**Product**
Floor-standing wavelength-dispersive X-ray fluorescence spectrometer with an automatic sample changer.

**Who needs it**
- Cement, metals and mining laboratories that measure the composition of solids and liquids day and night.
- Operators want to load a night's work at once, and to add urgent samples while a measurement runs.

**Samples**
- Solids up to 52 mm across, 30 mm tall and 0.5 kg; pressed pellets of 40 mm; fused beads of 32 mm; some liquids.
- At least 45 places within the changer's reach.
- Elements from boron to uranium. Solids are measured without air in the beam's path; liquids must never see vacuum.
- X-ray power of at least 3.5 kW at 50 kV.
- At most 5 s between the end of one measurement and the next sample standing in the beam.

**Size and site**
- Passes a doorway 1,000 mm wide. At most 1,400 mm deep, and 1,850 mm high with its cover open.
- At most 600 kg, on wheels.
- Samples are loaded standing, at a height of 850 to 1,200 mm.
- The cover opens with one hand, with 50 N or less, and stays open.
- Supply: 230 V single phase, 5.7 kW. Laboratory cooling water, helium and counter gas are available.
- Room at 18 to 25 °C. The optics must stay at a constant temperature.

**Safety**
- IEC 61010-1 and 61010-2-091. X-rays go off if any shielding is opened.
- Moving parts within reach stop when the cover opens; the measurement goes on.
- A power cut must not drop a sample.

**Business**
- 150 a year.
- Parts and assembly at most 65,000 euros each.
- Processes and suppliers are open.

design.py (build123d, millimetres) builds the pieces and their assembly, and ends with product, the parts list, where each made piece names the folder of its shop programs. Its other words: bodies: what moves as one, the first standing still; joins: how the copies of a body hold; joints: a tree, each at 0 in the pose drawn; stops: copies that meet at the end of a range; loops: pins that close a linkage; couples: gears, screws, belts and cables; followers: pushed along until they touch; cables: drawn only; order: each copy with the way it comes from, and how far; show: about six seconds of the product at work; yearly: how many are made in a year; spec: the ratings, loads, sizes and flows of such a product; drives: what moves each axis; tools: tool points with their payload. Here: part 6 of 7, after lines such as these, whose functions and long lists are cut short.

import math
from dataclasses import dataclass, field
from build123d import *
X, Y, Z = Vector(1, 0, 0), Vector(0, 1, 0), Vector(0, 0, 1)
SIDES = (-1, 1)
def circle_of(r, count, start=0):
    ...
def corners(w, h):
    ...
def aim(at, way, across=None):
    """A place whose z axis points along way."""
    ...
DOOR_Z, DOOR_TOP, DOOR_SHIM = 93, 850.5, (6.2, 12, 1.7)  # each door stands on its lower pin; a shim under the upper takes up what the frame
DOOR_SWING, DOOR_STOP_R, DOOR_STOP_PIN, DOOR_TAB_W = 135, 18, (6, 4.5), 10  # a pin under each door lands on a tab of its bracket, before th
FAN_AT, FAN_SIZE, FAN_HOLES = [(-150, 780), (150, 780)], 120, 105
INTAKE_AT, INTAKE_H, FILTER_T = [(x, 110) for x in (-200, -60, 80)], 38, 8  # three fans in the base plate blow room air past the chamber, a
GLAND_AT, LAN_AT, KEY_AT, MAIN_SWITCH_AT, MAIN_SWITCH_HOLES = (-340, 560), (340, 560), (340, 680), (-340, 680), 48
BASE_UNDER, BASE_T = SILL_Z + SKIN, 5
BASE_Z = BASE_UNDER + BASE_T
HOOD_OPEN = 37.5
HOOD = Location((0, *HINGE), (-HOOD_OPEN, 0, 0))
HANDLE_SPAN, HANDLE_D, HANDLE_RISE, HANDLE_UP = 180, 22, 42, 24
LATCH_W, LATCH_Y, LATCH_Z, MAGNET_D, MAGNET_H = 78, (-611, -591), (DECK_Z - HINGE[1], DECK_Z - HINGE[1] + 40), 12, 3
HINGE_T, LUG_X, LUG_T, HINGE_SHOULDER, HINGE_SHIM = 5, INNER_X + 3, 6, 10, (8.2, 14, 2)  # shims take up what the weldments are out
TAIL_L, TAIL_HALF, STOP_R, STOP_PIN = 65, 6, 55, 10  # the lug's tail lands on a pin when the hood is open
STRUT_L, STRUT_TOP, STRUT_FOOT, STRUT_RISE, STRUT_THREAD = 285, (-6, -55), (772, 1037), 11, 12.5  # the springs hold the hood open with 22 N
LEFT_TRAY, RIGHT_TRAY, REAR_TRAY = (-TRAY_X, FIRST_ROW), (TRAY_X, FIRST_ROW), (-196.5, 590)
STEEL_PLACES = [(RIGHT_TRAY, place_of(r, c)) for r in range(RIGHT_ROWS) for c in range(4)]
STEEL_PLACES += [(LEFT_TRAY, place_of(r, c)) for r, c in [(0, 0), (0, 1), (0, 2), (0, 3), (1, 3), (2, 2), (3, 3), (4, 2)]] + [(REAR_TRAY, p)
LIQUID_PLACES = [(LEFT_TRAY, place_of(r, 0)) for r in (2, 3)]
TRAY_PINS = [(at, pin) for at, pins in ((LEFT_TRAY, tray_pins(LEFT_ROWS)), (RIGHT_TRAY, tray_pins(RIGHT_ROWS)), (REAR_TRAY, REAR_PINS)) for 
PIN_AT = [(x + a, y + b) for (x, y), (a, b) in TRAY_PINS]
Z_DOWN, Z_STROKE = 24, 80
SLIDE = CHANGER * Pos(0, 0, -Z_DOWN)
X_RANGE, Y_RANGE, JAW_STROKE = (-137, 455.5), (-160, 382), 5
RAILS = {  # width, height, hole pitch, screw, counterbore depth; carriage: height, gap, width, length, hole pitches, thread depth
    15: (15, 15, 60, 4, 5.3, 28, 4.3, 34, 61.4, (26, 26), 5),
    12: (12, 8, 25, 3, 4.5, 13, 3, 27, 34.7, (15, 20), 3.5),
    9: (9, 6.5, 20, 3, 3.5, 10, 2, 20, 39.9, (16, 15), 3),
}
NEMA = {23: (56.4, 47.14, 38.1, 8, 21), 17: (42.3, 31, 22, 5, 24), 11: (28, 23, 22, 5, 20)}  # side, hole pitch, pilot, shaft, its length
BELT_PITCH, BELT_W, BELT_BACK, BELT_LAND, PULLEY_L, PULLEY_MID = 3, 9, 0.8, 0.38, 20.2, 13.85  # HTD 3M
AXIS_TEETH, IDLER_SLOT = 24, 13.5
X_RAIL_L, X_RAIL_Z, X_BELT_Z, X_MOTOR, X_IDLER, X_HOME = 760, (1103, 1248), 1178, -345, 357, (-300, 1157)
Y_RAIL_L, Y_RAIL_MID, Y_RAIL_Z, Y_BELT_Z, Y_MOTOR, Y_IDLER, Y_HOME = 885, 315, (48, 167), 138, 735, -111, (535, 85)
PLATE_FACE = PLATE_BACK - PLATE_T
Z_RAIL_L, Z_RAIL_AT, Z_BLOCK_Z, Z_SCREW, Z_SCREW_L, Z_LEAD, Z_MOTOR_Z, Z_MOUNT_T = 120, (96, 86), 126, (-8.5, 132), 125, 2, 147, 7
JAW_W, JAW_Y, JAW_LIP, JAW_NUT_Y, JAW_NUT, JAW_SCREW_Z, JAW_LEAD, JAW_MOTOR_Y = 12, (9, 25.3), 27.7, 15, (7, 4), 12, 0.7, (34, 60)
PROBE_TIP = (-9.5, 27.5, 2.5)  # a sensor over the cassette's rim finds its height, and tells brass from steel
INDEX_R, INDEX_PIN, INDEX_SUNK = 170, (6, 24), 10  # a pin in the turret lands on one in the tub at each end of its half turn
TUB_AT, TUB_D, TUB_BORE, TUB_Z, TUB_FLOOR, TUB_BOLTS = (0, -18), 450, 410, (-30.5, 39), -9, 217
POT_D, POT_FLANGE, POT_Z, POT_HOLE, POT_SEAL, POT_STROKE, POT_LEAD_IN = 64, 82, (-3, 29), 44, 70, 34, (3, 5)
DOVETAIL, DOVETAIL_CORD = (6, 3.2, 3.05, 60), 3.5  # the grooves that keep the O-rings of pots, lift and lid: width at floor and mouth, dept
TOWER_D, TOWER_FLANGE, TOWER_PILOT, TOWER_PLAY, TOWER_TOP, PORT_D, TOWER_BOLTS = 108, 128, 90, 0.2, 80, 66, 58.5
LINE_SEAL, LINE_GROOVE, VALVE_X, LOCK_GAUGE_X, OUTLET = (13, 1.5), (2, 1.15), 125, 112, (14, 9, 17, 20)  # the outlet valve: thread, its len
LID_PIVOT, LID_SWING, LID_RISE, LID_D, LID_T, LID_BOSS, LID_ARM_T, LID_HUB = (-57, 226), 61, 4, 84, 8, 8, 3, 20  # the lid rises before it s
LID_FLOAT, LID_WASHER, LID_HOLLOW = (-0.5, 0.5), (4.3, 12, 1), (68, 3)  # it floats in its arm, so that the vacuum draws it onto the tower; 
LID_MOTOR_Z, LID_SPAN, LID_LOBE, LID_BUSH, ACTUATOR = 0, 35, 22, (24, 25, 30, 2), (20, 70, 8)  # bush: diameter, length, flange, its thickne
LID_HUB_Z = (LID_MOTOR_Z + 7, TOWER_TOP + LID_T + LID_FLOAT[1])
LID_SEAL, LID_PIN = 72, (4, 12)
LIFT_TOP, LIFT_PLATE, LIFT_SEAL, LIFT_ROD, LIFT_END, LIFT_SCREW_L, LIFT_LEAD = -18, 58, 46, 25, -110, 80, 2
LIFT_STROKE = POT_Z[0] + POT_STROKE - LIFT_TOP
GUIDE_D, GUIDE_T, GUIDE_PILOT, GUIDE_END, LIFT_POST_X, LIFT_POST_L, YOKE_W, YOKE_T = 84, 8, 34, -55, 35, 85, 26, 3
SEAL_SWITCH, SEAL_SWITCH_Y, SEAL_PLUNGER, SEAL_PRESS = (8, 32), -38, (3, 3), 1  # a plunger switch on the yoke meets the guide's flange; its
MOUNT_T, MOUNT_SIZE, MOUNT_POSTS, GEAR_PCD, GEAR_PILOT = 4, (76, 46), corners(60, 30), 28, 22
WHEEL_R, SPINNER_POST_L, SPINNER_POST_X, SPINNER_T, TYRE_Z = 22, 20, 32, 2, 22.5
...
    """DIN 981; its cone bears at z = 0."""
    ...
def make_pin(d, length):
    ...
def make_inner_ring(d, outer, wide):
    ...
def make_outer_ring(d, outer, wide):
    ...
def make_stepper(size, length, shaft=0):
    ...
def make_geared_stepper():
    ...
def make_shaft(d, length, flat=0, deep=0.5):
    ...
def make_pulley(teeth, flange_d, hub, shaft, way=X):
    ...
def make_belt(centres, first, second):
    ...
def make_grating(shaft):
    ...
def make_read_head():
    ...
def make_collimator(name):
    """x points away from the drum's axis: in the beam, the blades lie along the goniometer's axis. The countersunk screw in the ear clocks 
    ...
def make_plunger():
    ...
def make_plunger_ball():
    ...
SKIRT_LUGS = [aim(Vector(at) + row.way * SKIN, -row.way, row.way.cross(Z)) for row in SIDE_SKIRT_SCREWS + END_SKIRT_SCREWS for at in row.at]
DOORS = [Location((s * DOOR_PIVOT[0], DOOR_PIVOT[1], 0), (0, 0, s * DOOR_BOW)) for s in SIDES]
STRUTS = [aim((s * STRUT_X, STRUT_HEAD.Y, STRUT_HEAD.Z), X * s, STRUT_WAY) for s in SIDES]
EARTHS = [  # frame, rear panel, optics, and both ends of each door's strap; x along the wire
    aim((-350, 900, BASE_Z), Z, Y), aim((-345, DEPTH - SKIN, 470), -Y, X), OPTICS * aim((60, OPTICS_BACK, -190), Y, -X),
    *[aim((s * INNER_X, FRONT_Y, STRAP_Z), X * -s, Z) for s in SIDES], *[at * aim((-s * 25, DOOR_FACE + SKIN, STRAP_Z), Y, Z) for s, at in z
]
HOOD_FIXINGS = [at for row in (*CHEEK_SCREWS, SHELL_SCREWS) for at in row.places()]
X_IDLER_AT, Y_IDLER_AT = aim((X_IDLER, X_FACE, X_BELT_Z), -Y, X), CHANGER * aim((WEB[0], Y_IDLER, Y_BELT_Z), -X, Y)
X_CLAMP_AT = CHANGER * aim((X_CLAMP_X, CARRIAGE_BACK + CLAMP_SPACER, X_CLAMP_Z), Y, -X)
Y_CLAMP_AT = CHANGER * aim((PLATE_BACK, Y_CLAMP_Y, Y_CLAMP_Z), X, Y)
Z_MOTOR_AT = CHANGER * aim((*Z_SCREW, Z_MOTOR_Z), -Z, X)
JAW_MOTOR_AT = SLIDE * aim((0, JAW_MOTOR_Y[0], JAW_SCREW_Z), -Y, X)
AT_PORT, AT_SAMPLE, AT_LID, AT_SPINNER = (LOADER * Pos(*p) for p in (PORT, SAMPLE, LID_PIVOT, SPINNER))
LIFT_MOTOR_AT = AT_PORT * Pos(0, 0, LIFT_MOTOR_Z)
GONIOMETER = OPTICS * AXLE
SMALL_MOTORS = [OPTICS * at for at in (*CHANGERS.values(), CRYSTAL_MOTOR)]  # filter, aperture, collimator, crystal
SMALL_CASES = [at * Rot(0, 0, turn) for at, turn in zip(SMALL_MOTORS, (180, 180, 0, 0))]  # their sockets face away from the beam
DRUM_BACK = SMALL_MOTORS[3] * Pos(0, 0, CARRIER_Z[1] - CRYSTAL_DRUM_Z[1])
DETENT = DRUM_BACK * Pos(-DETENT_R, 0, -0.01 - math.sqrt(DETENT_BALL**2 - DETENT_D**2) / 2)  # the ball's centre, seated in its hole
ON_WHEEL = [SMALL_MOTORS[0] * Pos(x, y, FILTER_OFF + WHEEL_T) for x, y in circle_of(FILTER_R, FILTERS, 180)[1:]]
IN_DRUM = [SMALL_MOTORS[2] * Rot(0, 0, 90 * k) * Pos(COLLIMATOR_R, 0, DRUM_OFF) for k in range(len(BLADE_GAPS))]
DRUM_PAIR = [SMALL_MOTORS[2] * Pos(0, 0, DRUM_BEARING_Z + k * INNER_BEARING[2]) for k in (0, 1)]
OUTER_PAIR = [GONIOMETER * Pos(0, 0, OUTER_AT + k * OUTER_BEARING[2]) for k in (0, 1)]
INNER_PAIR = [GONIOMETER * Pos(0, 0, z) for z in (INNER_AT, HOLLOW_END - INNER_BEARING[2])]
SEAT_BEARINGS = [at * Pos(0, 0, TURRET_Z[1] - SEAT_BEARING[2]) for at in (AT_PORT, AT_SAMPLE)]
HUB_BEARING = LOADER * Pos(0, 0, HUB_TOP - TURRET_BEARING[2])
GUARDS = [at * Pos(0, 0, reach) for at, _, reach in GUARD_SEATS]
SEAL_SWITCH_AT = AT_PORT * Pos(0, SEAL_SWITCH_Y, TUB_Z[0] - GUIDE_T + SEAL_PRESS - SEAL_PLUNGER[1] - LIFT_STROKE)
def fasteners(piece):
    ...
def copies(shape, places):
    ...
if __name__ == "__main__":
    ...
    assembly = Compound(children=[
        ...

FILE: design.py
        GONIOMETER * Pos(0, 0, GRATING_AT[1]) * make_grating(SHAFT_ENDS["crystal arm"]),  # Crystal grating-1
        *copies(make_read_head(), [GONIOMETER * Location((0, s * READ_R, z), (0, 0, 90 - 90 * s)) for s, z in zip(SIDES, GRATING_AT)]),  # Read head
        GONIOMETER * Pos(0, 0, PULLEY_AT[0]) * make_pulley(DRIVE_TEETH[0], 100, 52, SHAFT_ENDS["detector arm"], Y),  # Detector pulley-1
        GONIOMETER * Pos(0, 0, PULLEY_AT[1]) * make_pulley(DRIVE_TEETH[0], 100, 30, SHAFT_ENDS["crystal arm"], Y),  # Crystal pulley-1
        *copies(make_belt(DRIVE_C, *DRIVE_TEETH), [GONIOMETER * Location((0, 0, z + PULLEY_MID), (0, 0, turn)) for z, turn in zip(PULLEY_AT, (0, 180))]),  # Drive belt
        *copies(make_stepper(11, 32), SMALL_CASES[:2]),  # Changer motor
        *copies(make_shaft(NEMA[11][3], CHANGER_SHAFT, 15), [SMALL_MOTORS[0] * Rot(0, 0, 180), SMALL_MOTORS[1]]),  # Changer motor shaft
        SMALL_CASES[2] * make_geared_stepper(),  # Collimator motor-1
        SMALL_MOTORS[2] * make_shaft(*NEMA[11][3:], 17),  # Collimator motor shaft-1
        SMALL_CASES[3] * make_stepper(17, 34),  # Crystal motor-1
        SMALL_MOTORS[3] * Rot(0, 0, 180) * make_shaft(*NEMA[17][3:], 15),  # Crystal motor shaft-1
        DRUM_BACK * Pos(-DETENT_R, 0, -DETENT_GAP) * make_plunger(),  # Plunger-1
        DETENT * make_plunger_ball(),  # Plunger ball-1
        SMALL_MOTORS[0] * make_filter_bracket(),  # Filter bracket-1
        SMALL_MOTORS[0] * make_filter_wheel(),  # Filter wheel-1
        ON_WHEEL[0] * make_pin(FILTER_HOLE + 3, FOILS["Beryllium filter"]),  # Beryllium filter-1
        ON_WHEEL[1] * make_pin(FILTER_HOLE + 3, FOILS["Thin aluminium filter"]),  # Thin aluminium filter-1
        ON_WHEEL[2] * make_pin(FILTER_HOLE + 3, FOILS["Thick aluminium filter"]),  # Thick aluminium filter-1
        ON_WHEEL[3] * make_pin(FILTER_HOLE + 3, FOILS["Iron filter"]),  # Iron filter-1
        ON_WHEEL[4] * make_pin(FILTER_HOLE + 3, FOILS["Copper filter"]),  # Copper filter-1
        ON_WHEEL[5] * make_pin(FILTER_HOLE + 3, FOILS["Lead filter"]),  # Lead filter-1
        SMALL_MOTORS[1] * make_aperture_bracket(),  # Aperture bracket-1
        SMALL_MOTORS[1] * make_aperture_wheel(),  # Aperture wheel-1
        SMALL_MOTORS[2] * make_collimator_bracket(),  # Collimator bracket-1
        SMALL_MOTORS[2] * make_collimator_drum(),  # Collimator drum-1
        *copies(make_pin(*BLOCK_DOWEL), [SMALL_MOTORS[2] * aim(at, Y) * Pos(0, 0, -BLOCK_DOWEL[1] / 2) for at in BLOCK_DOWELS]),  # Bracket dowel
        *copies(make_outer_ring(*INNER_BEARING), DRUM_PAIR),  # Collimator bearing outer
        *copies(make_inner_ring(*INNER_BEARING), DRUM_PAIR),  # Collimator bearing inner
        DRUM_PAIR[0] * Rot(180, 0, 0) * make_lock_nut(INNER_BEARING[0], 25, 21, 5),  # Collimator lock nut-1
        IN_DRUM[0] * make_collimator("Medium collimator"),  # Medium collimator-1
        IN_DRUM[1] * make_collimator("Fine collimator"),  # Fine collimator-1
        IN_DRUM[2] * make_collimator("Extra coarse collimator"),  # Extra coarse collimator-1
        IN_DRUM[3] * make_collimator("Coarse collimator"),  # Coarse collimator-1
        *fasteners("Button screw M3x6"),  # Button screw M3x6
        *fasteners("Button screw M3x8"),  # Button screw M3x8
        *fasteners("Button screw M4x5"),  # Button screw M4x5
        *fasteners("Button screw M4x6"),  # Button screw M4x6
        *fasteners("Button screw M4x8"),  # Button screw M4x8
        *fasteners("Button screw M4x10"),  # Button screw M4x10
        *fasteners("Button screw M4x12"),  # Button screw M4x12
        *fasteners("Button screw M4x16"),  # Button screw M4x16
        *fasteners("Button screw M4x20"),  # Button screw M4x20
        *fasteners("Button screw M5x20"),  # Button screw M5x20
        *fasteners("Button screw M6x16"),  # Button screw M6x16
        *fasteners("Cap screw M2.5x5"),  # Cap screw M2.5x5
        *fasteners("Cap screw M2.5x8"),  # Cap screw M2.5x8
        *fasteners("Cap screw M3x6"),  # Cap screw M3x6
        *fasteners("Cap screw M3x8"),  # Cap screw M3x8
        *fasteners("Cap screw M3x10"),  # Cap screw M3x10
        *fasteners("Cap screw M3x12"),  # Cap screw M3x12
        *fasteners("Cap screw M3x20"),  # Cap screw M3x20
        *fasteners("Cap screw M3x30"),  # Cap screw M3x30
        *fasteners("Cap screw M4x10"),  # Cap screw M4x10
        *fasteners("Cap screw M4x12"),  # Cap screw M4x12
        *fasteners("Cap screw M4x14"),  # Cap screw M4x14
        *fasteners("Cap screw M4x16"),  # Cap screw M4x16
        *fasteners("Cap screw M4x20"),  # Cap screw M4x20
        *fasteners("Cap screw M5x8"),  # Cap screw M5x8
        *fasteners("Cap screw M5x12"),  # Cap screw M5x12
        *fasteners("Cap screw M5x16"),  # Cap screw M5x16
        *fasteners("Cap screw M5x20"),  # Cap screw M5x20
        *fasteners("Cap screw M5x25"),  # Cap screw M5x25
        *fasteners("Cap screw M6x12"),  # Cap screw M6x12
        *fasteners("Cap screw M6x16"),  # Cap screw M6x16
        *fasteners("Cap screw M6x20"),  # Cap screw M6x20
        *fasteners("Flat screw M3x10"),  # Flat screw M3x10
        *fasteners("Flat screw M4x10"),  # Flat screw M4x10
        *fasteners("Flat screw M5x16"),  # Flat screw M5x16
        *fasteners("Set screw M3x4"),  # Set screw M3x4
        *fasteners("Set screw M3x6"),  # Set screw M3x6
        *fasteners("Set screw M4x4"),  # Set screw M4x4
        *fasteners("Set screw M4x5"),  # Set screw M4x5
        *fasteners("Set screw M4x6"),  # Set screw M4x6
        *fasteners("Set screw M4x8"),  # Set screw M4x8
        *fasteners("Standoff M3x10"),  # Standoff M3x10
        *fasteners("Standoff M4x20"),  # Standoff M4x20
        *fasteners("Standoff M4x40"),  # Standoff M4x40
        *fasteners("Standoff M4x75"),  # Standoff M4x75
        *fasteners("Standoff M4x80"),  # Standoff M4x80
        *fasteners("Standoff M4x115"),  # Standoff M4x115
        *fasteners("Standoff M5x50"),  # Standoff M5x50
        *fasteners("Standoff M5x85"),  # Standoff M5x85
    ])


# ---------------------------------------------------------------- the product
LIGHT, DARK, BLACK, VIOLET = "#d5d8dc paint", "#4b5059 paint", "#17181b paint", "#6f68b4 clear plastic"
STEEL, SHEET, ALLOY, STAINLESS = "mild steel S235", "steel DC01", "aluminium 6061-T6", "stainless steel 304"
MADE = [
    (STEEL, DARK, "Base plate, Front post, Tall post, Cross rail, Side rail, Short rail, Chamber rail, Left top rail, Right top rail, Strut lug, Skirt lug, Hinge plate, Hood bar, Hood leg, Hood lug"),
    (SHEET, LIGHT, "Left side panel, Right side panel, Deck, Front cover, Rear cover, Band, Mullion, Left door, Right door, Lock box"),
    (SHEET, DARK, "Side skirt, End skirt, Rear skirt, Vent panel, Upper panel, Rear panel, Service cover"),
    (SHEET, BLACK, "Bay floor"),
    ("galvanised steel DX51D", "zinc steel", "Head rail"),
    (STEEL, "zinc steel", "Door bracket, Console bracket, Rack plate, X cheek, Sole plate, Lift mount, Motor mount, Bearing cap, Lift yoke, Lid yoke"),
    (SHEET, "zinc steel", "Switch bracket, Lift bracket"),
    (STEEL, "nickel", "Optics plate, Hatch cover, Top plate, Goniometer housing, Bearing spacer, Inner spacer, Lock manifold, Lid arm"),
    (STAINLESS, "stainless steel", "Gripper plate, Spinner plate"),
    ("stainless steel 303", "stainless steel", "Door pin, Tray pin, Jaw, Tower, Turret shaft, Seat ring, Pot, Lift rod, Lid hub, Lid, Detector shaft, Crystal shaft"),
    ("stainless steel 303", "#c4bda6 steel", "Cassette"),
    ("brass C360", "#c58a45 brass", "Liquid cassette"),
    ("ABS", "#d5d8dc plastic", "Console, Pilaster, Console block"),
    ("acrylic", "#2f7fc4 plastic", "Blue strip"),
    ("acrylic", VIOLET, "Hood shell, Hood cheek, Latch block"),
    (ALLOY, "#3c4046 anodised aluminium", "Left tray, Right tray, Rear tray"),
    (ALLOY, "aluminium", "X plate, Carriage plate, Clamp spacer, End plate, Head plate, Z mount, Z carrier, Gripper body, Tub, Turret, Spinner wheel, Detector arm, Crystal carrier, Crystal drum, Collimator drum, Collimator bracket, X tube, Cable foot, Bead ring, Pellet ring"),
    ("aluminium 6063-T6", "aluminium", "Beam"),
    ("aluminium 5052-H32", "aluminium", "Beam cover, Head cover, Filter bracket, Aperture bracket, Cable arm"),
    ("aluminium 5052-H32", "#eef0f2 paint", "Cable tray"),
    ("phosphor bronze", "bronze", "Lift guide"),
    ("brass C360", "brass", "Filter wheel, Aperture wheel"),
    ("cast iron", DARK, "Chamber"),
    ("FR4", "green", "Axis card"),
]


def male(d, pitch, top, bottom):
    return [{"male": True, "d": d, "pitch": pitch, "from": [0, 0, top], "to": [0, 0, bottom]}]


def female(d, top, bottom, at=((0, 0),), pitch=None):
    return [{"male": False, "d": d, "pitch": pitch or THREAD[d], "from": [x, y, top], "to": [x, y, bottom]} for x, y in at]


def radial(d, way, inner, outer, z):
    return [{"male": False, "d": d, "pitch": THREAD[d], "from": list(way * outer + Z * z), "to": list(way * inner + Z * z)}]


def bought(name, grams, material="steel", finish="steel", threads=(), **more):
    return {"bought": name, "grams": grams, "material": material, "finish": finish, **({"threads": threads} if threads else {}), **more}


def o_ring(inner, cord):
    return {"bought": f"ORING {inner}x{cord}", "material": "rubber FKM"}


def seal(name, grams):
    return bought(name, grams, "rubber FKM", "black rubber")


def belt(name, grams):
    return bought(f"timing belt HTD 3M, 9 wide, {name}", grams, "rubber", "black rubber", flexible=True)


def guide(axis, size, length, rail_grams, carriage_grams):
    name, (d, _, high, *_, pitches, deep) = f"profile rail and carriage {size}, {length} long", RAILS[size][3:]
    return {f"{axis} rail": bought(name, rail_grams, "bearing steel", "ground steel"), f"{axis} carriage": bought(name, carriage_grams, "bearing steel", "ground steel", female(d, high, high - deep, corners(*pitches)))}


def bearing(piece, name, grams):
    return {f"{piece} {race}": bought(name, round(grams * share), "bearing steel", "ground steel") for race, share in (("outer", 0.7), ("inner", 0.3))}


def grooved_pin(d, length):
    return bought(f"grooved pin ISO 8741 {d} x {length}", round(0.0062 * d**2 * length, 1), STAINLESS, "stainless steel")


def lead_screw(axis, name, grams, holes=()):
    return {f"{axis} motor": bought(name, grams, finish="black paint", threads=holes), f"{axis} screw": bought(name, 40, STAINLESS), f"{axis} nut": bought(name, 14, "brass", "brass")}


def pulley(teeth, shaft, hub, grams, way=X):
    return bought(f"timing pulley HTD 3M, {teeth} teeth, 9 mm belt, bore {shaft}", grams, "aluminium", "aluminium", radial(4, way, shaft / 2, hub / 2, 3.75))


def fastener(row):
    size = row.piece.rsplit(" ", 1)[1]
    if row.kind != "Standoff":
        return {"bought": f"{STANDARD[row.kind]} {size}"}
    threads = male(row.d, THREAD[row.d], 0, -row.shank) + female(row.d, row.length, row.length - 2 * row.d - 1)
    return bought(f"male-female standoff {size}", round(0.02 * row.d**2 * row.length, 1), STAINLESS, "stainless steel", threads)


AXIS_MOTOR = "NEMA stepper motor 23, 56 x 56, D shaft 8, 1.2 N m, 2.8 A"
SMALL_MOTOR = "NEMA stepper motor 11, 28 x 32, D shaft 5, 0.06 N m, 0.67 A, for vacuum"
DRUM_MOTOR = "NEMA stepper motor 17, 42 x 34, D shaft 5, 0.26 N m, 1.3 A, for vacuum"
NEMA_17_HOLES = female(3, 0, -4.5, corners(NEMA[17][1], NEMA[17][1]))
GEAR_MOTOR = "planetary gear motor 36 mm, 24 V, 60 rpm, 3 N m, 1 A, encoder"
SERVO_MOTOR = "DC servo motor with strain wave gearbox 50:1, 36 mm, no backlash, 24 V, 60 rpm, 1.4 N m, 2.7 N m peak, 1 A, encoder"
GEARED_MOTOR = "NEMA stepper motor 11 with strain wave gearbox 30:1, 28 x 67, no backlash, D shaft 5, 0.9 N m, 0.67 A, for vacuum"
SPINNER_MOTOR = "gear motor 20 mm, 24 V, 130 rpm, 0.1 N m, 0.15 A, vacuum grease"
JAW_MOTOR = "micro gear motor N20, 24 V, 1000 rpm, 0.1 A, with left and right hand lead screw M4 x 0.7 and two nuts"
PLUNGER = "ball plunger M4 x 9, ball 2.5, stroke 0.8, light spring, 2 to 5 N"
LID_LIFTER = "linear actuator 20 mm, 24 V, 0.25 A, stroke 10, 100 N, 10 mm/s, self-locking, with potentiometer, nose M12 x 1"
PRECISION_SWITCH = "precision plunger switch M8 x 1, 24 V, 1 NO and 1 NC, trips after 0.7 of 2 mm travel, repeats to 0.01, flexible lead"
FOIL_METALS = [("beryllium", 0.06), ("aluminium", 0.15), ("aluminium", 0.46), ("steel", 0.18), ("copper", 0.5), ("lead", 0.25)]
IDLER, STRUT = "toothed idler pulley HTD 3M, 24 teeth, on ball bearings, with stud", "gas spring 8/18, stroke 100, length 285, 400 N, ball sockets"
PIECES = {name: {"folder": name.lower().replace(" ", "_"), "material": material, "finish": finish} for material, finish, names in MADE for name in names.split(", ")}

PIECES |= {row.piece: fastener(row) for row in FASTENERS}
PIECES |= {
    "Castor": bought("levelling castor 50 mm, M12 stem, 250 kg", 850, "aluminium", "black paint", male(12, 1.75, BASE_Z + 14, BASE_UNDER)),
    "Castor nut": {"bought": "ISO4032 M12"},
    "Door catch": bought("pot magnet door catch 20 mm, M4", 30, threads=female(4, 0, 9)),
    "Door stop pin": bought("capacitor discharge weld pin 6 x 4.5", 1, finish="copper"),
    "Door shim": bought("laminated shim washer 6 x 12, peeled to fit", 1.1, STAINLESS, "stainless steel"),
    "Main switch": bought("load-break main switch 230 V 40 A, two poles and an earth terminal, for panel mounting", 160, "plastic", "dark grey plastic", female(4, 0, -12, corners(MAIN_SWITCH_HOLES, MAIN_SWITCH_HOLES))),
    "Main switch knob": bought("padlockable front plate and knob 64 x 64 for the main switch", 45, "plastic", "black plastic"),
    "Earth stud": bought("capacitor discharge weld stud M5 x 12", 2.2, finish="copper", threads=male(5, 0.8, 12, 1)),
    "Ring terminal": bought("insulated ring terminal M5, 6 mm2", 2, "copper", "yellow plastic"),
    "Earth nut": {"bought": "ISO7040 M5"},
    "Water connector": bought("bulkhead water connector M22 x 1.5 for 12 mm hose", 110, "brass", "nickel", male(22, 1.5, 0, -22)),
    "Gas connector": bought("bulkhead push-in connector M12 x 1 for 6 mm tube", 24, "brass", "nickel", male(12, 1, 0, -20)),
    "Gas connector nut": bought("panel nut M12 x 1", 3.5, "brass", "nickel", female(12, 0, 4, pitch=1)),
    "Rack trim": bought("edge protection profile for 4 mm sheet, cut to length", 9, "rubber EPDM", "black rubber"),
    "Floor trim": bought("edge protection profile for 1.5 mm sheet, cut to length", 6, "rubber EPDM", "black rubber"),
    "Hose grommet": bought("flanged rubber sleeve 8 x 14", 0.6, "rubber EPDM", "black rubber"),
    "Lead sleeve": bought("flanged rubber sleeve 3 x 4.5", 0.1, "rubber EPDM", "black rubber"),
    "Start button": bought("lit push button 22 mm, blue, 24 V", 35, "plastic", "#1f3f9e plastic", male(22, 1.5, 0, -14)),
    "Stop button": bought("emergency stop button 22 mm, 36 mm head, twist release, 2 NC", 55, "plastic", "#b5141c plastic", male(22, 1.5, 2, -14)),
    "Stop collar": bought("yellow collar 60 mm for a 22 mm stop button", 8, "plastic", "#f2c41a plastic"),
    "Warning lamp": bought("X-ray warning lamp, red, LED 24 V 2 W, with a contact that closes only while it shines, M22 stem", 90, "plastic", "#d0202a plastic", male(22, 1.5, 0, -18)),
    "Lamp junction": bought("round junction with four plug-in terminals and a mounting foot", 30, "plastic", "black plastic"),
    "LAN socket": bought("RJ45 panel coupler M22", 20, "plastic", "black plastic", male(22, 1.5, 0, -22)),
    "Key switch": bought("key switch 22 mm, 2 NO, key comes out only when off", 70, "brass", "nickel", male(22, 1.5, 0, -14)),
    "Panel nut": bought("panel nut M22 x 1.5", 7, "brass", "nickel", female(22, 0, 5, pitch=1.5)),
    "Cable gland": bought("cable gland M25 x 1.5 for 14 mm cable", 25, "PA6", "black plastic", male(25, 1.5, 0, -10)),
    "Gland nut": bought("gland nut M25 x 1.5", 10, "brass", "nickel", female(25, 0, 5, pitch=1.5)),
    "Fan": bought("axial fan 120 x 120 x 25, 24 V 4 W, 135 m3/h", 140, "plastic", "black plastic", female(4, 0, 25, corners(FAN_HOLES, FAN_HOLES))),
    "Intake fan": bought("axial fan 120 x 120 x 38, 24 V 9 W, 240 m3/h, with finger guard", 290, "plastic", "black plastic", female(4, INTAKE_H, 0, corners(FAN_HOLES, FAN_HOLES))),
    "Fan filter": bought("filter guard for a 120 mm fan, with washable mat", 40, "plastic", "black plastic"),
    "Generator": bought("X-ray generator 230 V, 60 kV, 4.2 kW", 45000, finish="zinc steel"),
    "Vacuum pump": bought("rotary vane vacuum pump 230 V 300 W, 8 m3/h, KF25, with suck-back valve and oil mist filter", 16000, "aluminium", "#59636e paint"),
    "Water tank": bought("water tank 5 l with level and conductivity sensors, filled", 5800, "HDPE", "white plastic"),
    "Water pump": bought("circulating pump 230 V 120 W, 5 l/min, 4 bar", 3800, finish="black paint"),
    "Resin cartridge": bought("deionising resin cartridge 1 l", 1500, "PP", "#3c6fb0 plastic"),
    "Heat exchanger": bought("brazed plate heat exchanger 5 kW", 2600, STAINLESS, "stainless steel"),
    "Flow switch": bought("water manifold with flow switch 4 l/min, thermostat 50 C and a side outlet throttled to 0.3 l/min", 1100, "brass", "nickel"),
    "Controller": bought("spectrometer controller 24 V 25 W, two pulse-height analysers, LAN, RS-485", 1200, "aluminium", "aluminium"),
    "Power supply": bought("enclosed power supply 230 V to 24 V 450 W", 1190, "aluminium", "aluminium"),
    "Valve block": bought("valve block for air, helium and counter gas, six solenoid valves 24 V 3 W, with vent filter and flow restrictors", 850, "aluminium", "aluminium"),
    "Helium regulator": bought("two-stage low-pressure regulator for helium, 1 to 10 bar in, 50 mbar out, 10 l/min at most, with its own relief valve", 380, "aluminium", "aluminium"),
    "Breaker": bought("circuit breaker 230 V 32 A, curve C, two poles", 240, "plastic", "light grey plastic"),
    "Branch breaker": bought("circuit breaker 230 V 10 A, curve C, two poles", 230, "plastic", "light grey plastic"),
    "Earth bar": bought("earth terminal bar, twelve ways, 10 mm2", 90, "brass", "#7fae2e plastic"),
    "Fuse block": bought("fuse block 24 V, eight ways, blade fuses 1 to 10 A", 70, "plastic", "black plastic"),
    "Hood relay": bought("safety relay 24 V for two coded read heads, with an instant signal contact and 8 A contacts that open 0.4 s later", 190, "plastic", "yellow plastic"),
    "Interlock relay": bought("configurable safety controller 24 V, twenty inputs, four safe outputs", 300, "plastic", "yellow plastic"),
    "Temperature controller": bought("PID temperature controller 230 V for Pt100, solid-state output 2 A", 220, "plastic", "dark grey plastic"),
    "Contactor": bought("contactor 230 V 32 A, 24 V coil, mirror contacts", 420, "plastic", "dark grey plastic"),
    "Safety relay": bought("two-channel safety relay 24 V, 16 A contacts", 330, "plastic", "yellow plastic"),
    "Detector supply": bought("detector bias supply 24 V 10 W, two outputs set from 0 to 2 kV by a control input, with read-back, enable input and bleed-down in 1 s", 700, "aluminium", "aluminium"),
    "Magnet": {"bought": f"MAGNET {MAGNET_D}x{MAGNET_H}"},
    "Tube plug": bought("tube end plug 80 x 40", 14, "LDPE", "black plastic"),
    "Handle": bought("bow handle 22 mm, 180 centres, M6", 240, "aluminium", "aluminium", female(6, 0, 13, [(s * HANDLE_SPAN / 2, 0) for s in SIDES])),
    "Handle washer": bought("large washer ISO 7093 M6", 2.8, STAINLESS, "stainless steel"),
    "Rivet nut": bought("blind rivet nut M4, small head, for a 6 mm hole", 1.1, finish="zinc steel", threads=female(4, -5.5, -10)),
    "Hood grommet": bought("rubber grommet 6 x 14 for an 8 mm hole in 5 mm sheet", 0.7, "rubber EPDM", "black rubber"),
    "Grommet sleeve": bought("flanged spacer sleeve for M4, 6 x 8.5, flange 14", 2, STAINLESS, "stainless steel"),
    "Hinge bush": bought("flanged plain bush 8 x 10 x 5.5, flange 15, plastic", 0.3, "acetal", "grey plastic"),
    "Hinge screw": bought(f"shoulder screw 8 x {HINGE_SHOULDER}, M6", 11, threads=male(6, 1, -HINGE_SHOULDER, -HINGE_SHOULDER - LUG_T)),
    "Hinge shim": bought("laminated shim washer 8 x 14 x 2, peeled to fit", 1.6, STAINLESS, "stainless steel"),
    "Stop pin": grooved_pin(STOP_PIN, 16),
    "Index pin": grooved_pin(*INDEX_PIN),
    "Lid stop pin": grooved_pin(*LID_PIN),
    "Hood switch": bought("coded safety switch M12 x 1, 50 long, flush, 24 V, surely on within 3.5 mm and off from 10", 26, "brass", "nickel", male(12, 1, 0, -47)),
    "Hood tag": bought("coded actuator 12 x 6 for a safety switch", 2, "plastic", "black plastic"),
    "Ball stud": bought(STRUT, 9.2, finish="zinc steel", threads=male(6, 1, 0, -STRUT_THREAD)),
    "Ball stud nut": {"bought": "ISO4035 M6"},
    "Strut tube": bought(STRUT, 101, finish="black paint"),
    "Strut rod": bought(STRUT, 68, finish="blackened steel"),
    "Sample": bought("pressed powder pellet 40 x 5", 12, "cement", "light grey", prop=True),
    **guide("X", 15, X_RAIL_L, 1100, 180),
    **guide("Y", 12, Y_RAIL_L, 575, 34),
    **guide("Z", 9, Z_RAIL_L, 46, 26),
    "Axis motor": bought(AXIS_MOTOR, 690, finish="black paint"),
    "Axis motor shaft": bought(AXIS_MOTOR, 11),
    "Motor pulley": pulley(AXIS_TEETH, 8, 16, 14),
    "Idler stud": bought(IDLER, 9, threads=female(5, 0, 11.5)),
    "Idler": bought(IDLER, 10, "aluminium", "aluminium"),
    "X belt": belt("open, cut to 1476", 33),  # both ends of these two belts lie in their clamp; drawn closed
    "Y belt": belt("open, cut to 1764", 39),
    "Buffer": bought("rubber buffer 15 x 20 with stud M4, 70 Shore A", 7, "rubber", "black rubber", male(4, 0.7, 0, -10)),
    "Bumper": bought("rubber buffer 15 x 8 with stud M4, 70 Shore A", 4, "rubber", "black rubber", male(4, 0.7, 0, -10)),
    "Front buffer": bought("rubber buffer 15 x 8 with stud M6", 6, "rubber", "black rubber", male(6, 1, 0, -10)),
    "Buffer nut": {"bought": "DIN1587 M6"},
    "Belt clamp": bought("belt clamp HTD 3M, 9 wide", 15, "aluminium", "aluminium", female(3, 0, 8, [(s * 9, -8) for s in SIDES])),
    "Home sensor": bought("inductive sensor M8 x 1, 24 V, NPN, 3 mm for all metals", 8, STAINLESS, threads=male(8, 1, 0, -27)),
    "Index sensor": bought("inductive sensor M5 x 0.5, 24 V, NPN, 1.5 mm for all metals", 3, STAINLESS, threads=male(5, 0.5, 0, -19)),
    "Sensor nut": bought("sensor nut M8 x 1", 2.5, "brass", "nickel", female(8, 0, 4, pitch=1)),
    "Cassette sensor": bought("analogue inductive sensor M5 x 0.5, 24 V, 0 to 2.5 mm, 0 to 5 V", 3, STAINLESS, threads=male(5, 0.5, 0, -19)),
    "Cable clamp": bought("clamp for flat cable 28 x 3, two holes for M3", 3, "PA6", "black plastic"),
    "Cable clip": bought("self-adhesive cable clip for a bundle of 8 mm", 1.5, "PA6", "black plastic"),
    "Frame shim": bought("slotted laminated shim 25 x 25 x 3 for M4, peeled to fit", 12, STAINLESS, "stainless steel"),
    **lead_screw("Z", f"lead screw stepper motor 17 x 34, 1.3 A, Tr8 x {Z_LEAD}, {Z_SCREW_L} long", 215, NEMA_17_HOLES),
    **lead_screw("Lift", f"lead screw stepper motor 23 x 56, 1.2 N m, 2.8 A, Tr8 x {LIFT_LEAD}, {LIFT_SCREW_L} long", 690),
    "Gripper motor": bought(JAW_MOTOR, 10, finish="brass"),
    "Gripper screw": bought(JAW_MOTOR, 6),
    "Jaw nut": bought(JAW_MOTOR, 1.2, "brass", "brass"),
    "Tub seal": seal("O-ring 415 x 3", 17),
    "Window seal": seal("O-ring 193 x 3", 8),
    "Chamber seal": seal("O-ring 550 x 3", 23),
    "Tower seal": o_ring(TOWER_PILOT, 2.5),
    "Lid seal": o_ring(LID_SEAL, DOVETAIL_CORD),
    "Manifold seal": o_ring(*LINE_SEAL),
    "Lid bush": bought("flanged sintered bronze bush 20 x 24 x 25, flange 30 x 2", 27, "bronze", "bronze"),
    "Lid actuator": bought(LID_LIFTER, 75, "aluminium", "black paint", male(12, 1, 6, 0)),
    "Lid actuator rod": bought(LID_LIFTER, 18, STAINLESS, threads=female(4, TUB_Z[1] - LID_MOTOR_Z, TUB_Z[1] - LID_MOTOR_Z - 10)),
    "Lid switch": bought("inductive safety switch 40 x 12 x 20, flush, 24 V, two outputs, on steel surely on within 2.4 mm and off from 4.5", 25, "plastic", "yellow plastic"),
    "Seal switch": bought(PRECISION_SWITCH, 9, STAINLESS, threads=male(8, 1, 0, 3 - SEAL_SWITCH[1])),
    "Seal switch plunger": bought(PRECISION_SWITCH, 0.5, STAINLESS),
    "Lid washer": bought("large washer ISO 7093 M4", 0.8, STAINLESS, "stainless steel"),
    "Lead jacket": bought("self-adhesive lead sheet 2 mm, cut and dressed in place", 4500, "lead", "dark grey"),
    "Pot seal": o_ring(POT_SEAL, DOVETAIL_CORD),
    "Lift seal": o_ring(LIFT_SEAL, DOVETAIL_CORD),

    "Guide seal": o_ring(GUIDE_PILOT, 2.5),
    "Rod seal": o_ring(LIFT_ROD - 0.5, 2.5),
    "Tube seal": o_ring(70, 2.5),
    "Housing seal": o_ring(HOUSING_D - 4, 2.5),
    "Spinner tyre": o_ring(2 * WHEEL_R - 6, 3),
    "Turret seal": seal("rotary shaft seal 15 x 26 x 7", 4),
    "Outer seal": seal("rotary shaft seal 45 x 58 x 7", 11),
    "Inner seal": seal("rotary shaft seal 17 x 26 x 6", 3),
    "Hose nipple": bought("hose nipple M5 with sealing ring, for 6 mm tube", 4, "brass", "nickel", male(5, 0.8, 0, -5)),
    **bearing("Turret bearing", "double-row angular contact ball bearing 3202, 15 x 35 x 16", 70),
    **bearing("Seat bearing", "thin section ball bearing 6814, 70 x 90 x 10, clearance C3", 135),
    **bearing("Detector bearing", "angular contact ball bearing 71908, 40 x 62 x 12, matched pair, light preload", 110),
    **bearing("Crystal bearing", "angular contact ball bearing 71902, 15 x 28 x 7, matched pair, light preload", 16),
    **bearing("Collimator bearing", "angular contact ball bearing 71902, 15 x 28 x 7, matched pair, vacuum grease", 16),
    "Gear motor": bought(GEAR_MOTOR, 410, threads=female(3, 0, -7, circle_of(GEAR_PCD / 2, 4, 45))),
    "Gear motor shaft": bought(GEAR_MOTOR, 11),
    "Servo motor": bought(SERVO_MOTOR, 380, threads=female(3, 0, -7, circle_of(GEAR_PCD / 2, 4, 45))),
    "Servo motor shaft": bought(SERVO_MOTOR, 11),
    "Spinner motor": bought(SPINNER_MOTOR, 45, threads=female(2.5, 0, -3.5, [(s * 7.5, 0) for s in SIDES])),
    "Spinner shaft": bought(SPINNER_MOTOR, 2),
    "Damper": bought("rubber mount 16 x 20, stud and tapped hole M5, 20 N/mm", 9, "rubber", "black rubber", male(5, 0.8, 0, -8) + female(5, DAMPER[1], DAMPER[1] - 6)),
    "Levelling stud": {"bought": f"ROD M{LEVEL_STUD[0]}x{LEVEL_STUD[1]}"},
    "Levelling nut": {"bought": "ISO4032 M12"},
    "Levelling washer": {"bought": "ISO7089 M12"},
    "Chamber dowel": {"bought": f"ISO2338 {RIM_DOWEL[0]}x{RIM_DOWEL[1]}"},
    "Plate dowel": bought(f"dowel pin with pulling thread M4, ISO 8735 {RIM_DOWEL[0]} x {RIM_DOWEL[1]}", 4.8, finish="ground steel", threads=female(4, RIM_DOWEL[1], RIM_DOWEL[1] - 6)),
    "Counter dowel": {"bought": f"ISO2338 {COUNTER_DOWEL[0]}x{COUNTER_DOWEL[1]}"},
    "Bracket dowel": {"bought": f"ISO2338 {BLOCK_DOWEL[0]}x{BLOCK_DOWEL[1]}"},
    "Hatch seal": seal("O-ring 335 x 3", 14),
    "Heater": bought("self-adhesive silicone heater mat 120 x 90, 230 V 100 W, with 60 C thermostat and thermal fuse", 35, "rubber silicone", "#b5532a rubber"),
    "Chamber jacket": bought("self-adhesive closed-cell insulating foam sheet 10 mm, cut and dressed in place", 150, "foam", "black rubber"),
    "Hatch mat": bought("self-adhesive closed-cell insulating foam sheet 10 mm, cut to size", 40, "foam", "black rubber"),
    "Temperature probe": bought("screw-in temperature probe Pt100, M8", 18, STAINLESS, threads=male(8, 1.25, 0, -8)),
    "Guard switch": bought("inductive safety switch M12 x 1, 50 long, 4 mm, 24 V, two outputs", 26, "brass", "nickel", male(12, 1, 0, -47)),
    "Guard nut": bought("sensor nut M12 x 1", 4, "brass", "nickel", female(12, 0, 4, pitch=1)),
    "Feedthrough": bought("vacuum feedthrough M24 x 1.5 with bonded seal, 19 pins for 3 A, keyed plugs on both sides", 150, STAINLESS, threads=male(24, 1.5, 0, -18)),
    "Bias feedthrough": bought("coaxial vacuum feedthrough SHV, 5 kV, M12 x 1 with bonded seal", 30, STAINLESS, threads=male(12, 1, 0, -18)),
    "Gas feedthrough": bought("bulkhead compression union for 3 mm tube, M12 x 1 with bonded seal", 32, STAINLESS, threads=male(12, 1, 0, -18)),
    "Pump valve": bought("in-line solenoid vacuum valve 24 V 8 W, KF25 to M24 x 1.5, with bonded seal", 900, STAINLESS, threads=male(24, 1.5, 0, -14)),
    "Lock valve": bought("in-line solenoid vacuum valve 24 V 5 W, KF16 to M16 x 1.5, bore 12, with bonded seal", 380, STAINLESS, threads=male(16, 1.5, 0, -6)),
    "Outlet valve": bought("vacuum-tight relief valve M14 x 1.5 with bonded seal, opens at 3 mbar, passes 10 l/min of helium at 5 mbar", 35, STAINLESS, threads=male(OUTLET[0], 1.5, 0, -OUTLET[1])),
    "Vacuum gauge": bought("Pirani and piezo gauge 24 V, 0.001 to 1300 mbar, the same in any gas from 1 mbar up, two switch points, M16 x 1.5 with bonded seal", 130, STAINLESS, threads=male(16, 1.5, 0, -12)),
    "Lock gauge": bought("MEMS Pirani and piezo gauge 24 V, 0.001 to 1300 mbar, the same in any gas from 1 mbar up, M5 with sealing ring", 22, STAINLESS, threads=male(5, 0.8, 0, -5)),
    "X-ray tube": bought(f"end-window X-ray tube, rhodium anode, 60 kV, 4.2 kW, water cooled, nose {XRAY_NOSE} long from its flange", 8000, "brass", "nickel"),
    "Tube band": bought("bolt band clamp 84 x 20 x 0.8, zinc-plated mild steel", 40, finish="zinc steel", flexible=True),
    "Snap ring": bought("bore circlip without lugs SB 28 x 1.2, groove 29.2 x 1.3", 1.3, "spring steel", "blackened steel", flexible=True),
    "Nut ring": bought("support washer DIN 988 40 x 50 x 2.5", 14),
    "Detector lock nut": bought("lock nut with locking insert KMK8, M40 x 1.5", 110, threads=female(40, 0, OUTER_NUT[2], pitch=1.5)),  # the grub screws of these two are left out
    "Crystal lock nut": bought("lock nut with locking insert KMK2, M15 x 1", 18, threads=female(15, 0, INNER_NUT[2], pitch=1)),
    "Collimator lock nut": bought("lock nut KM2, M15 x 1", 10, threads=female(15, 0, 5, pitch=1)),
    "Flow counter": bought("flow proportional counter with 0.9 degree Soller collimator and preamplifier", 420, "aluminium", "aluminium"),
    "Scintillation counter": bought("scintillation counter with 0.4 degree Soller collimator and preamplifier", 460, "aluminium", "aluminium"),
    **{name: bought(f"flat analysing crystal 38 x 24 on a glass backing: {kind}, 2d = {spacing} nm", 7, "glass", "clear") for name, (kind, spacing) in CRYSTAL_KINDS.items()},
    "Drum scale": bought("self-adhesive ring scale 60 x 84 with reference mark", 10, STAINLESS),
    "Scale head": bought("miniature optical read head 5 V, 0.0005 degree on this scale, for vacuum", 2, "aluminium", "black paint", female(2.5, 0, -SCALE_HEAD[2], [(0, s * SCALE_HOLES / 2) for s in SIDES])),
    **{name: bought(f"Soller collimator 22 x 70, blades {gap} apart, {math.degrees(gap / COLLIMATOR[1]):.2g} degree", round(110 + 110 * BLADE / (gap + BLADE)), STAINLESS) for name, gap in BLADE_GAPS.items()},
    **{name: bought(f"beam filter disc 17 x {thick}, {name.split()[-2].lower()}", grams, metal, "copper" if metal == "copper" else "aluminium") for (name, thick), (metal, grams) in zip(FOILS.items(), FOIL_METALS)},
    "Detector grating": bought("radial glass grating 100 mm on a hub, bore 35", 70, "glass", "steel", radial(3, Y, 17.5, 24.5, 2)),
    "Crystal grating": bought("radial glass grating 100 mm on a hub, bore 12", 55, "glass", "steel", radial(3, Y, 6, 13, 2)),
    "Read head": bought("optical read head 5 V for a moire grating", 15, "plastic", "black plastic"),
    "Detector pulley": pulley(DRIVE_TEETH[0], 35, 52, 230, Y),
    "Crystal pulley": pulley(DRIVE_TEETH[0], 12, 30, 250, Y),
    "Drive belt": belt("432 long", 10),
    "Changer motor": bought(SMALL_MOTOR, 105, finish="black paint", threads=female(2.5, 0, -2.5, corners(NEMA[11][1], NEMA[11][1]))),
    "Changer motor shaft": bought(SMALL_MOTOR, 4),
    "Collimator motor": bought(GEARED_MOTOR, 240, finish="black paint"),
    "Collimator motor shaft": bought(GEARED_MOTOR, 4),
    "Crystal motor": bought(DRUM_MOTOR, 215, finish="black paint", threads=NEMA_17_HOLES),
    "Crystal motor shaft": bought(DRUM_MOTOR, 5),
    "Plunger": bought(PLUNGER, 0.5, STAINLESS, threads=male(4, 0.7, 0, -9)),
    "Plunger ball": bought(PLUNGER, 0.06, STAINLESS),
}


def named(text):
    """Copies from a short list: "Jaw 1 2, Lid" is Jaw-1, Jaw-2 and Lid-1."""
    names = []
    for entry in text.split(", "):
        piece = " ".join(word for word in entry.split() if not word.isdigit())
        names += [f"{piece}-{k}" for k in [word for word in entry.split() if word.isdigit()] or [1]]
    return names


def first(piece, count, start=1):
    return " ".join([piece, *map(str, range(start, start + count))])


MOVING = {
    "hood": f"{first('Rivet nut', len(HOOD_FIXINGS))}, {first('Hood grommet', len(HOOD_FIXINGS))}, {first('Grommet sleeve', len(HOOD_FIXINGS))}, Hinge shim 1 2, Ball stud nut 1 2, Hood shell, Hood cheek 1 2, Latch block 1 2, Magnet 1 2, Hood tag 1 2, Hood bar, Hood leg 1 2, Tube plug 1 2, Hood lug 1 2, Handle, Handle washer 1 2, Hinge screw 1 2, Ball stud 1 2",
    "left strut": "Strut tube 1", "right strut": "Strut tube 2", "left piston": "Strut rod 1", "right piston": "Strut rod 2",
    "left door": "Left door, Door shim 1, Door stop pin 1, Earth stud 6, Ring terminal 6, Earth nut 6", "right door": "Right door, Blue strip, Door shim 2, Door stop pin 2, Earth stud 7, Ring terminal 7, Earth nut 7",
    "beam": "X carriage 1 2 3 4, Carriage plate, Clamp spacer, Belt clamp 1, Beam, Beam cover, End plate, Cable tray, Cable foot, Cable clamp 2 3, Cable clip 1 2 3, Y rail 1 2, Axis motor 2, Idler stud 2, Y belt, Home sensor 2, Buffer 2, Front buffer, Buffer nut",
    "x rotor": "Axis motor shaft 1, Motor pulley 1", "x idler": "Idler 1", "y rotor": "Axis motor shaft 2, Motor pulley 2", "y idler": "Idler 2",
    "head": "Y carriage 1 2 3, Head plate, Head cover, Belt clamp 2, Z rail, Z mount, Z motor, Index sensor 1, Cable arm, Cable clamp 4",
    "z rotor": "Z screw",
    "slide": "Z carriage, Z carrier, Z nut, Gripper body, Gripper plate, Gripper motor, Lead sleeve 1, Cassette sensor",
    "carried": "Cassette 2, Pellet ring 2",
    "grip rotor": "Gripper screw", "front jaw": "Jaw 1, Jaw nut 1", "rear jaw": "Jaw 2, Jaw nut 2",
    "lid yoke": "Lid yoke, Lid actuator, Gear motor 2", "lid": "Lid arm, Lid hub, Gear motor shaft 2", "lid disc": "Lid, Lid washer",
    "lift": "Lift rod, Lift seal, Lift yoke, Lift nut, Seal switch, Sensor nut 3 4", "seal plunger": "Seal switch plunger", "lift rotor": "Lift screw",
    "turret": "Turret, Turret shaft, Turret bearing inner, Seat bearing outer 1 2, Gear motor shaft 1, Index pin 1",
    "port seat": "Seat ring 1, Seat bearing inner 1", "port pot": "Pot 1, Pot seal 1",
    "sample seat": "Seat ring 2, Seat bearing inner 2, Pot 2, Pot seal 2, Cassette 1, Pellet ring 1, Sample",
    "spinner rotor": "Spinner shaft, Spinner wheel, Spinner tyre",
    "detector arm": "Detector shaft, Detector arm, Counter dowel 1 2 3 4, Flow counter, Scintillation counter, Detector bearing inner 1 2, Crystal bearing outer 1 2, Bearing spacer, Snap ring, Inner seal, Detector lock nut, Detector grating, Detector pulley",
    "crystal arm": "Crystal shaft, Crystal carrier, Crystal motor, Plunger, Scale head, Lead sleeve 2, Crystal bearing inner 1 2, Inner spacer, Crystal lock nut, Crystal grating, Crystal pulley",
    "detector rotor": "Servo motor shaft 1, Motor pulley 3", "crystal rotor": "Servo motor shaft 2, Motor pulley 4",
    "crystal drum": f"Crystal drum, Crystal motor shaft, Drum scale, {', '.join(CRYSTAL_KINDS)}", "detent": "Plunger ball",
    "filter wheel": f"Filter wheel, Changer motor shaft 1, {', '.join(FOILS)}",
    "aperture wheel": "Aperture wheel, Changer motor shaft 2",
    "collimator wheel": f"Collimator drum, Collimator motor shaft, Collimator bearing inner 1 2, Collimator lock nut, {', '.join(BLADE_GAPS)}",
}
BODIES = {"frame": ["Base plate-1"]} | {body: named(text) + [name for row in FASTENERS if row.body == body for name in row.names] for body, text in MOVING.items()}


def joined(how, *groups):
    """Joins the first copy of each group to the others."""
    return [[other, copy, how] for copy, *others in map(named, groups) for other in others]


def paired(how, these, those):
    return [[a, b, how] for a, b in zip(named(these), named(those), strict=True)]

SERVICE_NUTS = first("Rivet nut", len(SERVICE_SCREWS.at), len(HOOD_FIXINGS) + 1)
TRAY_NAMES = {LEFT_TRAY: "Left tray-1", RIGHT_TRAY: "Right tray-1", REAR_TRAY: "Rear tray-1"}
JOINS = [
    *joined("weld", "Base plate, Front post 1 2, Tall post 1 2 3 4, Cross rail 1 2 3, Side rail 1 2, Short rail 1 2"),
    *joined("weld", "Front post 1, Cross rail 1 5 9, Side rail 1 3 5", "Front post 2, Cross rail 1 5 9, Side rail 2 4 6"),
    *joined("weld", "Tall post 1, Cross rail 2 4 6, Side rail 1 3 5, Short rail 1, Left top rail, Strut lug 1", "Tall post 2, Cross rail 2 4 6, Side rail 2 4 6, Short rail 2, Right top rail, Strut lug 2"),
    *joined("weld", "Tall post 3, Cross rail 3 7, Short rail 1, Left top rail", "Tall post 4, Cross rail 3 7, Short rail 2, Right top rail"),
    *joined("weld", "Cross rail 8, Side rail 5 6", "Chamber rail 1, Side rail 3 4", "Chamber rail 2, Side rail 3 4"),
    *joined("weld", "Left top rail, Hinge plate 1", "Right top rail, Hinge plate 2", "Hood leg 1, Hood bar, Hood lug 1", "Hood leg 2, Hood bar, Hood lug 2"),
    *joined("weld", "Base plate, Earth stud 1", "Front post 1, Earth stud 4", "Front post 2, Earth stud 5", "Rear panel, Earth stud 2", "Optics plate, Earth stud 3", "Left door, Earth stud 6, Door stop pin 1", "Right door, Earth stud 7, Door stop pin 2"),
    *joined("weld", f"Base plate, {first('Skirt lug', len(SKIRT_LUGS))}"),
    *joined("crimp", "Hood leg 1, Rivet nut 1 2", "Hood leg 2, Rivet nut 3 4", "Hood bar, Rivet nut 5 6 7", f"Rear panel, {SERVICE_NUTS}"),
    *joined("glue", "Hood cheek 1, Hood shell, Latch block 1", "Hood cheek 2, Hood shell, Latch block 2", "Console, Console block 1 2", "Left side panel, Pilaster 1", "Right side panel, Pilaster 2", "Right door, Blue strip"),
    *joined("glue", f"Crystal drum, Drum scale, {', '.join(CRYSTAL_KINDS)}", f"Filter wheel, {', '.join(FOILS)}", "Chamber, Heater 1 2, Chamber jacket", "Hatch cover, Hatch mat"),
    *paired("glue", "Magnet 1 2, Hood tag 1 2, Lead jacket, Lead sleeve 1 2", "Latch block 1 2 1 2, Tub, Gripper body, Crystal carrier"),
    *joined("glue", "Deck, Hose grommet 1 2", "Beam, Cable clip 1 2 3"),
    *paired("press", "Door pin 1 2 3 4, Hinge bush 1 2, Stop pin 1 2, Tube plug 1 2", "Door bracket 1 2 3 4, Hinge plate 1 2, Hinge plate 1 2, Hood leg 1 2"),
    *joined("press", f"Deck, {first('Tray pin', len(PIN_AT))}", "Tub, Turret bearing outer, Turret seal, Index pin 2 3", "Turret shaft, Turret bearing inner", "Turret, Seat bearing outer 1 2, Index pin 1", "Tower, Lid stop pin", "Top plate, Lid bush"),
    *joined("press", "Goniometer housing, Detector bearing outer 1 2, Outer seal", "Detector shaft, Detector bearing inner 1 2, Crystal bearing outer 1 2, Inner seal", "Crystal shaft, Crystal bearing inner 1 2"),
    *joined("press", "Collimator bracket, Collimator bearing outer 1 2, Bracket dowel 1 2", "Collimator drum, Collimator bearing inner 1 2", "Chamber, Chamber dowel 1 2", "Optics plate, Plate dowel 1 2", "Detector arm, Counter dowel 1 2 3 4"),
    *paired("press", "Seat bearing inner 1 2", "Seat ring 1 2"),
    *joined("press", "Spinner wheel, Spinner tyre"),  # this O-ring holds by being stretched on its seat
    *joined("snap", "Detector shaft, Snap ring"),
    *joined("clamp", "X-ray tube, Tube band"),
    *joined("rests", "Pot 2, Cassette 1", "Seat ring 2, Pot 2", "Cassette 1, Sample, Pellet ring 1", "Cassette 2, Pellet ring 2", f"Cassette {len(STEEL_PLACES) + 2}, Bead ring"),
    *[[TRAY_NAMES[at], f"Tray pin-{k + 1}", "rests"] for k, (at, _) in enumerate(TRAY_PINS)],
    *[[f"Cassette-{k + 3}", TRAY_NAMES[at], "rests"] for k, (at, _) in enumerate(STEEL_PLACES)],
    *[[f"Liquid cassette-{k + 1}", TRAY_NAMES[at], "rests"] for k, (at, _) in enumerate(LIQUID_PLACES)],
]


def point(frame, *local):
    return [round(v, 3) for v in (frame * Pos(*local)).position]


def way_of(frame, local=Z):
    return (frame * Pos(local)).position - frame.position


def joint(name, kind, on, moves, frame, limits=None, axis=Z, **more):
    return {"name": name, "type": kind, "on": on, "moves": moves, "at": point(frame), "axis": list(way_of(frame, axis)), **({"range": limits} if limits else {}), **more}


def rotor(name, on, frame):
    return joint(name, "hinge", on, name, frame)


SHUT = {"hood": HOOD_OPEN, "z": Z_DOWN}  # the changer travels with the hood shut and the gripper up
JOINTS = [
    joint("hood", "hinge", "frame", "hood", HOOD, [0, HOOD_OPEN], X, holds_by=["Strut tube-1", "Strut rod-1"]),
    *[joint(f"{side} strut", "hinge", "hood", f"{side} strut", at * Pos(0, 0, STRUT_RISE)) for side, at in zip(("left", "right"), STRUTS)],
    *[joint(f"{side} piston", "slide", f"{side} strut", f"{side} piston", at * Pos(100, 0, STRUT_RISE), [-96, 3], X) for side, at in zip(("left", "right"), STRUTS)],
    *[joint(f"{side} door", "hinge", "frame", f"{side} door", at * Pos(0, 0, DOOR_Z), [0, DOOR_SWING], Z * s, holds_by="hand") for side, s, at in zip(("left", "right"), SIDES, DOORS)],  # a magnet holds each door shut
    joint("x", "slide", "frame", "beam", X_CLAMP_AT, list(X_RANGE), -X, after=SHUT),
    rotor("x rotor", "frame", X_MOTOR_AT),
    rotor("x idler", "frame", X_IDLER_AT),
    joint("y", "slide", "beam", "head", Y_CLAMP_AT, list(Y_RANGE), X, after={"z": Z_DOWN}),
    rotor("y rotor", "beam", Y_MOTOR_AT),
    rotor("y idler", "beam", Y_IDLER_AT),
    joint("z", "slide", "head", "slide", SLIDE * Pos(PLATE_FACE, Z_RAIL_AT[0], Z_BLOCK_Z), [Z_DOWN - Z_STROKE, Z_DOWN]),
    rotor("z rotor", "head", Z_MOTOR_AT),
    joint("grip", "slide", "slide", "front jaw", SLIDE * Pos(0, -JAW_NUT_Y, JAW_SCREW_Z), [0, JAW_STROKE], Y),
    joint("rear jaw", "slide", "slide", "rear jaw", SLIDE * Pos(0, JAW_NUT_Y, JAW_SCREW_Z), [0, JAW_STROKE], -Y),
    rotor("grip rotor", "slide", JAW_MOTOR_AT),
    joint("cassette play", "slide", "slide", "carried", SLIDE, [0, PROBE_TIP[2]], holds_by="load"),
    joint("lid lift", "slide", "frame", "lid yoke", AT_LID * Pos(0, 0, TUB_Z[1]), [0, LID_RISE]),
    joint("lid", "hinge", "lid yoke", "lid", AT_LID * Pos(0, 0, TUB_Z[1]), [0, LID_SWING], -Z, after={"lid lift": LID_RISE}),
    joint("lid float", "slide", "lid", "lid disc", AT_PORT * Pos(0, 0, LID_HUB_Z[1]), list(LID_FLOAT), holds_by="load", after={"lid lift": LID_RISE}),
    joint("lift", "slide", "frame", "lift", AT_PORT * Pos(0, 0, GUIDE_END), [0, LIFT_STROKE]),
    joint("seal plunger", "slide", "lift", "seal plunger", SEAL_SWITCH_AT, [-2, 0]),
    rotor("lift rotor", "frame", LIFT_MOTOR_AT),
    joint("transfer", "hinge", "frame", "turret", HUB_BEARING, [0, 180]),
    rotor("port seat", "turret", SEAT_BEARINGS[0]),
    joint("port pot", "slide", "port seat", "port pot", SEAT_BEARINGS[0], [0, POT_STROKE]),
    joint("spin", "hinge", "turret", "sample seat", SEAT_BEARINGS[1]),
    rotor("spinner rotor", "frame", AT_SPINNER * Pos(0, 0, SPINNER_Z)),
    joint("two theta", "hinge", "frame", "detector arm", OUTER_PAIR[1], [-2 * THETA, 2 * (THETA_MAX - THETA)]),
    joint("theta", "hinge", "frame", "crystal arm", INNER_PAIR[0], [-THETA, THETA_MAX - THETA]),
    rotor("detector rotor", "frame", GEAR_MOTORS[2]),
    rotor("crystal rotor", "frame", GEAR_MOTORS[3]),
    *[joint(name, "hinge", "frame", f"{name} wheel", at) for name, at in zip(CHANGERS, SMALL_MOTORS)],
    joint("crystal", "hinge", "crystal arm", "crystal drum", SMALL_MOTORS[3]),
    joint("detent", "slide", "crystal arm", "detent", DETENT, [-0.6, 0.2]),
]
BELT_RATIO = 360 / (AXIS_TEETH * BELT_PITCH)
COUPLES = [
    {"follows": "x rotor", "drive": "x", "ratio": BELT_RATIO, "between": named("Belt clamp 1, Motor pulley 1"), "belt": "X belt-1"},
    {"follows": "x idler", "drive": "x rotor", "between": named("Idler 1, Motor pulley 1"), "belt": "X belt-1"},
    {"follows": "y rotor", "drive": "y", "ratio": -BELT_RATIO, "between": named("Belt clamp 2, Motor pulley 2"), "belt": "Y belt-1"},
    {"follows": "y idler", "drive": "y rotor", "between": named("Idler 2, Motor pulley 2"), "belt": "Y belt-1"},
    {"follows": "z rotor", "drive": "z", "ratio": 360 / Z_LEAD, "between": named("Z screw, Z nut"), "unit": True},
    {"follows": "grip rotor", "drive": "grip", "ratio": 360 / JAW_LEAD, "between": named("Gripper screw, Jaw nut 1"), "unit": True},
    {"follows": "rear jaw", "drive": "grip rotor", "ratio": JAW_LEAD / 360, "between": named("Jaw nut 2, Gripper screw"), "unit": True},
    {"follows": "lift rotor", "drive": "lift", "ratio": -360 / LIFT_LEAD, "between": named("Lift screw, Lift nut"), "unit": True},
    {"follows": "spinner rotor", "drive": "spin", "between": named("Spinner tyre, Seat ring 2"), "friction": True},
    {"follows": "detector rotor", "drive": "two theta", "between": named("Motor pulley 3, Detector pulley"), "belt": "Drive belt-1"},
    {"follows": "crystal rotor", "drive": "theta", "between": named("Motor pulley 4, Crystal pulley"), "belt": "Drive belt-2"},
]
DRIVES = [
    ("x", "Axis motor 1, Axis motor shaft 1", 35, 70, 400),
    ("y", "Axis motor 2, Axis motor shaft 2", 35, 70, 400),
    ("z", "Z motor, Z screw", 60, 110, 30),
    ("grip", "Gripper motor, Gripper screw", 12, 40, 10),
    ("lid lift", "Lid actuator, Lid actuator rod", 100, 120, 10),
    ("lid", "Gear motor 2, Gear motor shaft 2", 2, 3, 60),
    ("lift", "Lift motor, Lift screw", 700, 900, 15),
    ("transfer", "Gear motor 1, Gear motor shaft 1", 2, 3, 90),
    ("spin", "Spinner motor, Spinner shaft", 0.2, 0.25, 360),
    ("two theta", "Servo motor 1, Servo motor shaft 1", 4, 7, 80),  # these two are limited by their belts
    ("theta", "Servo motor 2, Servo motor shaft 2", 4, 7, 40),
    *[(name, f"Changer motor {k}, Changer motor shaft {k}", 0.03, 0.06, 180) for k, name in ((1, "filter"), (2, "aperture"))],
    ("collimator", "Collimator motor, Collimator motor shaft", 0.5, 0.9, 90),
    ("crystal", "Crystal motor, Crystal motor shaft", 0.2, 0.26, 90),
]


def put(text, way=Z, travel=60):
    return {"put": named(text) if text[0] != "@" else [text], "from": list(way), "travel": travel}


def steer(text, *moves):
    return {"put": named(text) if text[0] != "@" else [text], "path": [list(move) for move in moves]}


def laid(text, how="wound"):
    return {"put": named(text), "in_place": how}


def group(name, *steps):
    flat = [s for step in steps for s in (step if isinstance(step, list) else [step])]
    return {"group": name, "steps": [s.step() if isinstance(s, Screws) else s for s in flat]}


def each_side(text, way, travel=60):
    """One step for the left copy and one for the right, from outside (way 1) or from inside (way -1)."""
    return [{"put": [copy], "from": [s * way, 0, 0], "travel": travel} for s, copy in zip(SIDES, named(text))]


def earthing(k, way):
    return [put(f"Ring terminal {k}", way, 15), put(f"Earth nut {k}", way, 15)]


def guard_switch(k):
    out = way_of(GUARDS[k - 1])
    return [group(f"switch {k}", put(f"Guard switch {k}"), put(f"Guard nut {2 * k}", -out, 35)), put(f"@switch {k}", -out, 30), put(f"Guard nut {2 * k - 1}", out, 28)]


def switch_bracket(k):
    return group(f"guard {k}", put(f"Switch bracket {k}"), guard_switch(k))


def door(k, name):
    inward = way_of(EARTHS[k + 4])
    return [group(name.lower(), put(name), put(f"Door stop pin {k}", -Z), put(f"Earth stud {k + 5}", inward), earthing(k + 5, inward), put(f"Door shim {k}")), steer(f"@{name.lower()}", Z * -8, Y * -100)]


def optical_changer(k, name, sensor):
    toward = way_of(SMALL_MOTORS[k - 1])
    return [put(f"{name.title()} bracket", -Y), BRACKET_SCREWS[name], put(f"Changer motor {k}, Changer motor shaft {k}", -toward, 22), SMALL_MOTOR_SCREWS[name], sensor]


def belt_drive(k, name, side):
    out = way_of(GONIOMETER, Y * side)
    return [
        READ_POSTS[k], put(f"{name.title()} grating", Y, 70), GRATING_SETS[k], put(f"Read head {k + 1}", out, 20), READ_SCREWS[k], put(f"{name.title()} pulley", Y), LARGE_PULLEY_SETS[k], DRIVE_POSTS[k],
        group(f"{name} drive", put(f"Motor mount {k + 2}"), put(f"Servo motor {k + 1}, Servo motor shaft {k + 1}", Y), GEAR_MOTOR_SCREWS[k + 2], put(f"Motor pulley {k + 3}", -Y), PULLEY_SETS[f"{name} rotor"]),
        put(f"@{name} drive", Y), DRIVE_MOUNT_SCREWS[k], laid(f"Drive belt {k + 1}"),
    ]


def axis_motor(k, name, way, screws):
    return [group(f"{name} motor", put(f"Axis motor {k}, Axis motor shaft {k}"), put(f"Motor pulley {k}", -way), PULLEY_SETS[f"{name} rotor"]), put(f"@{name} motor", way, 30), screws]
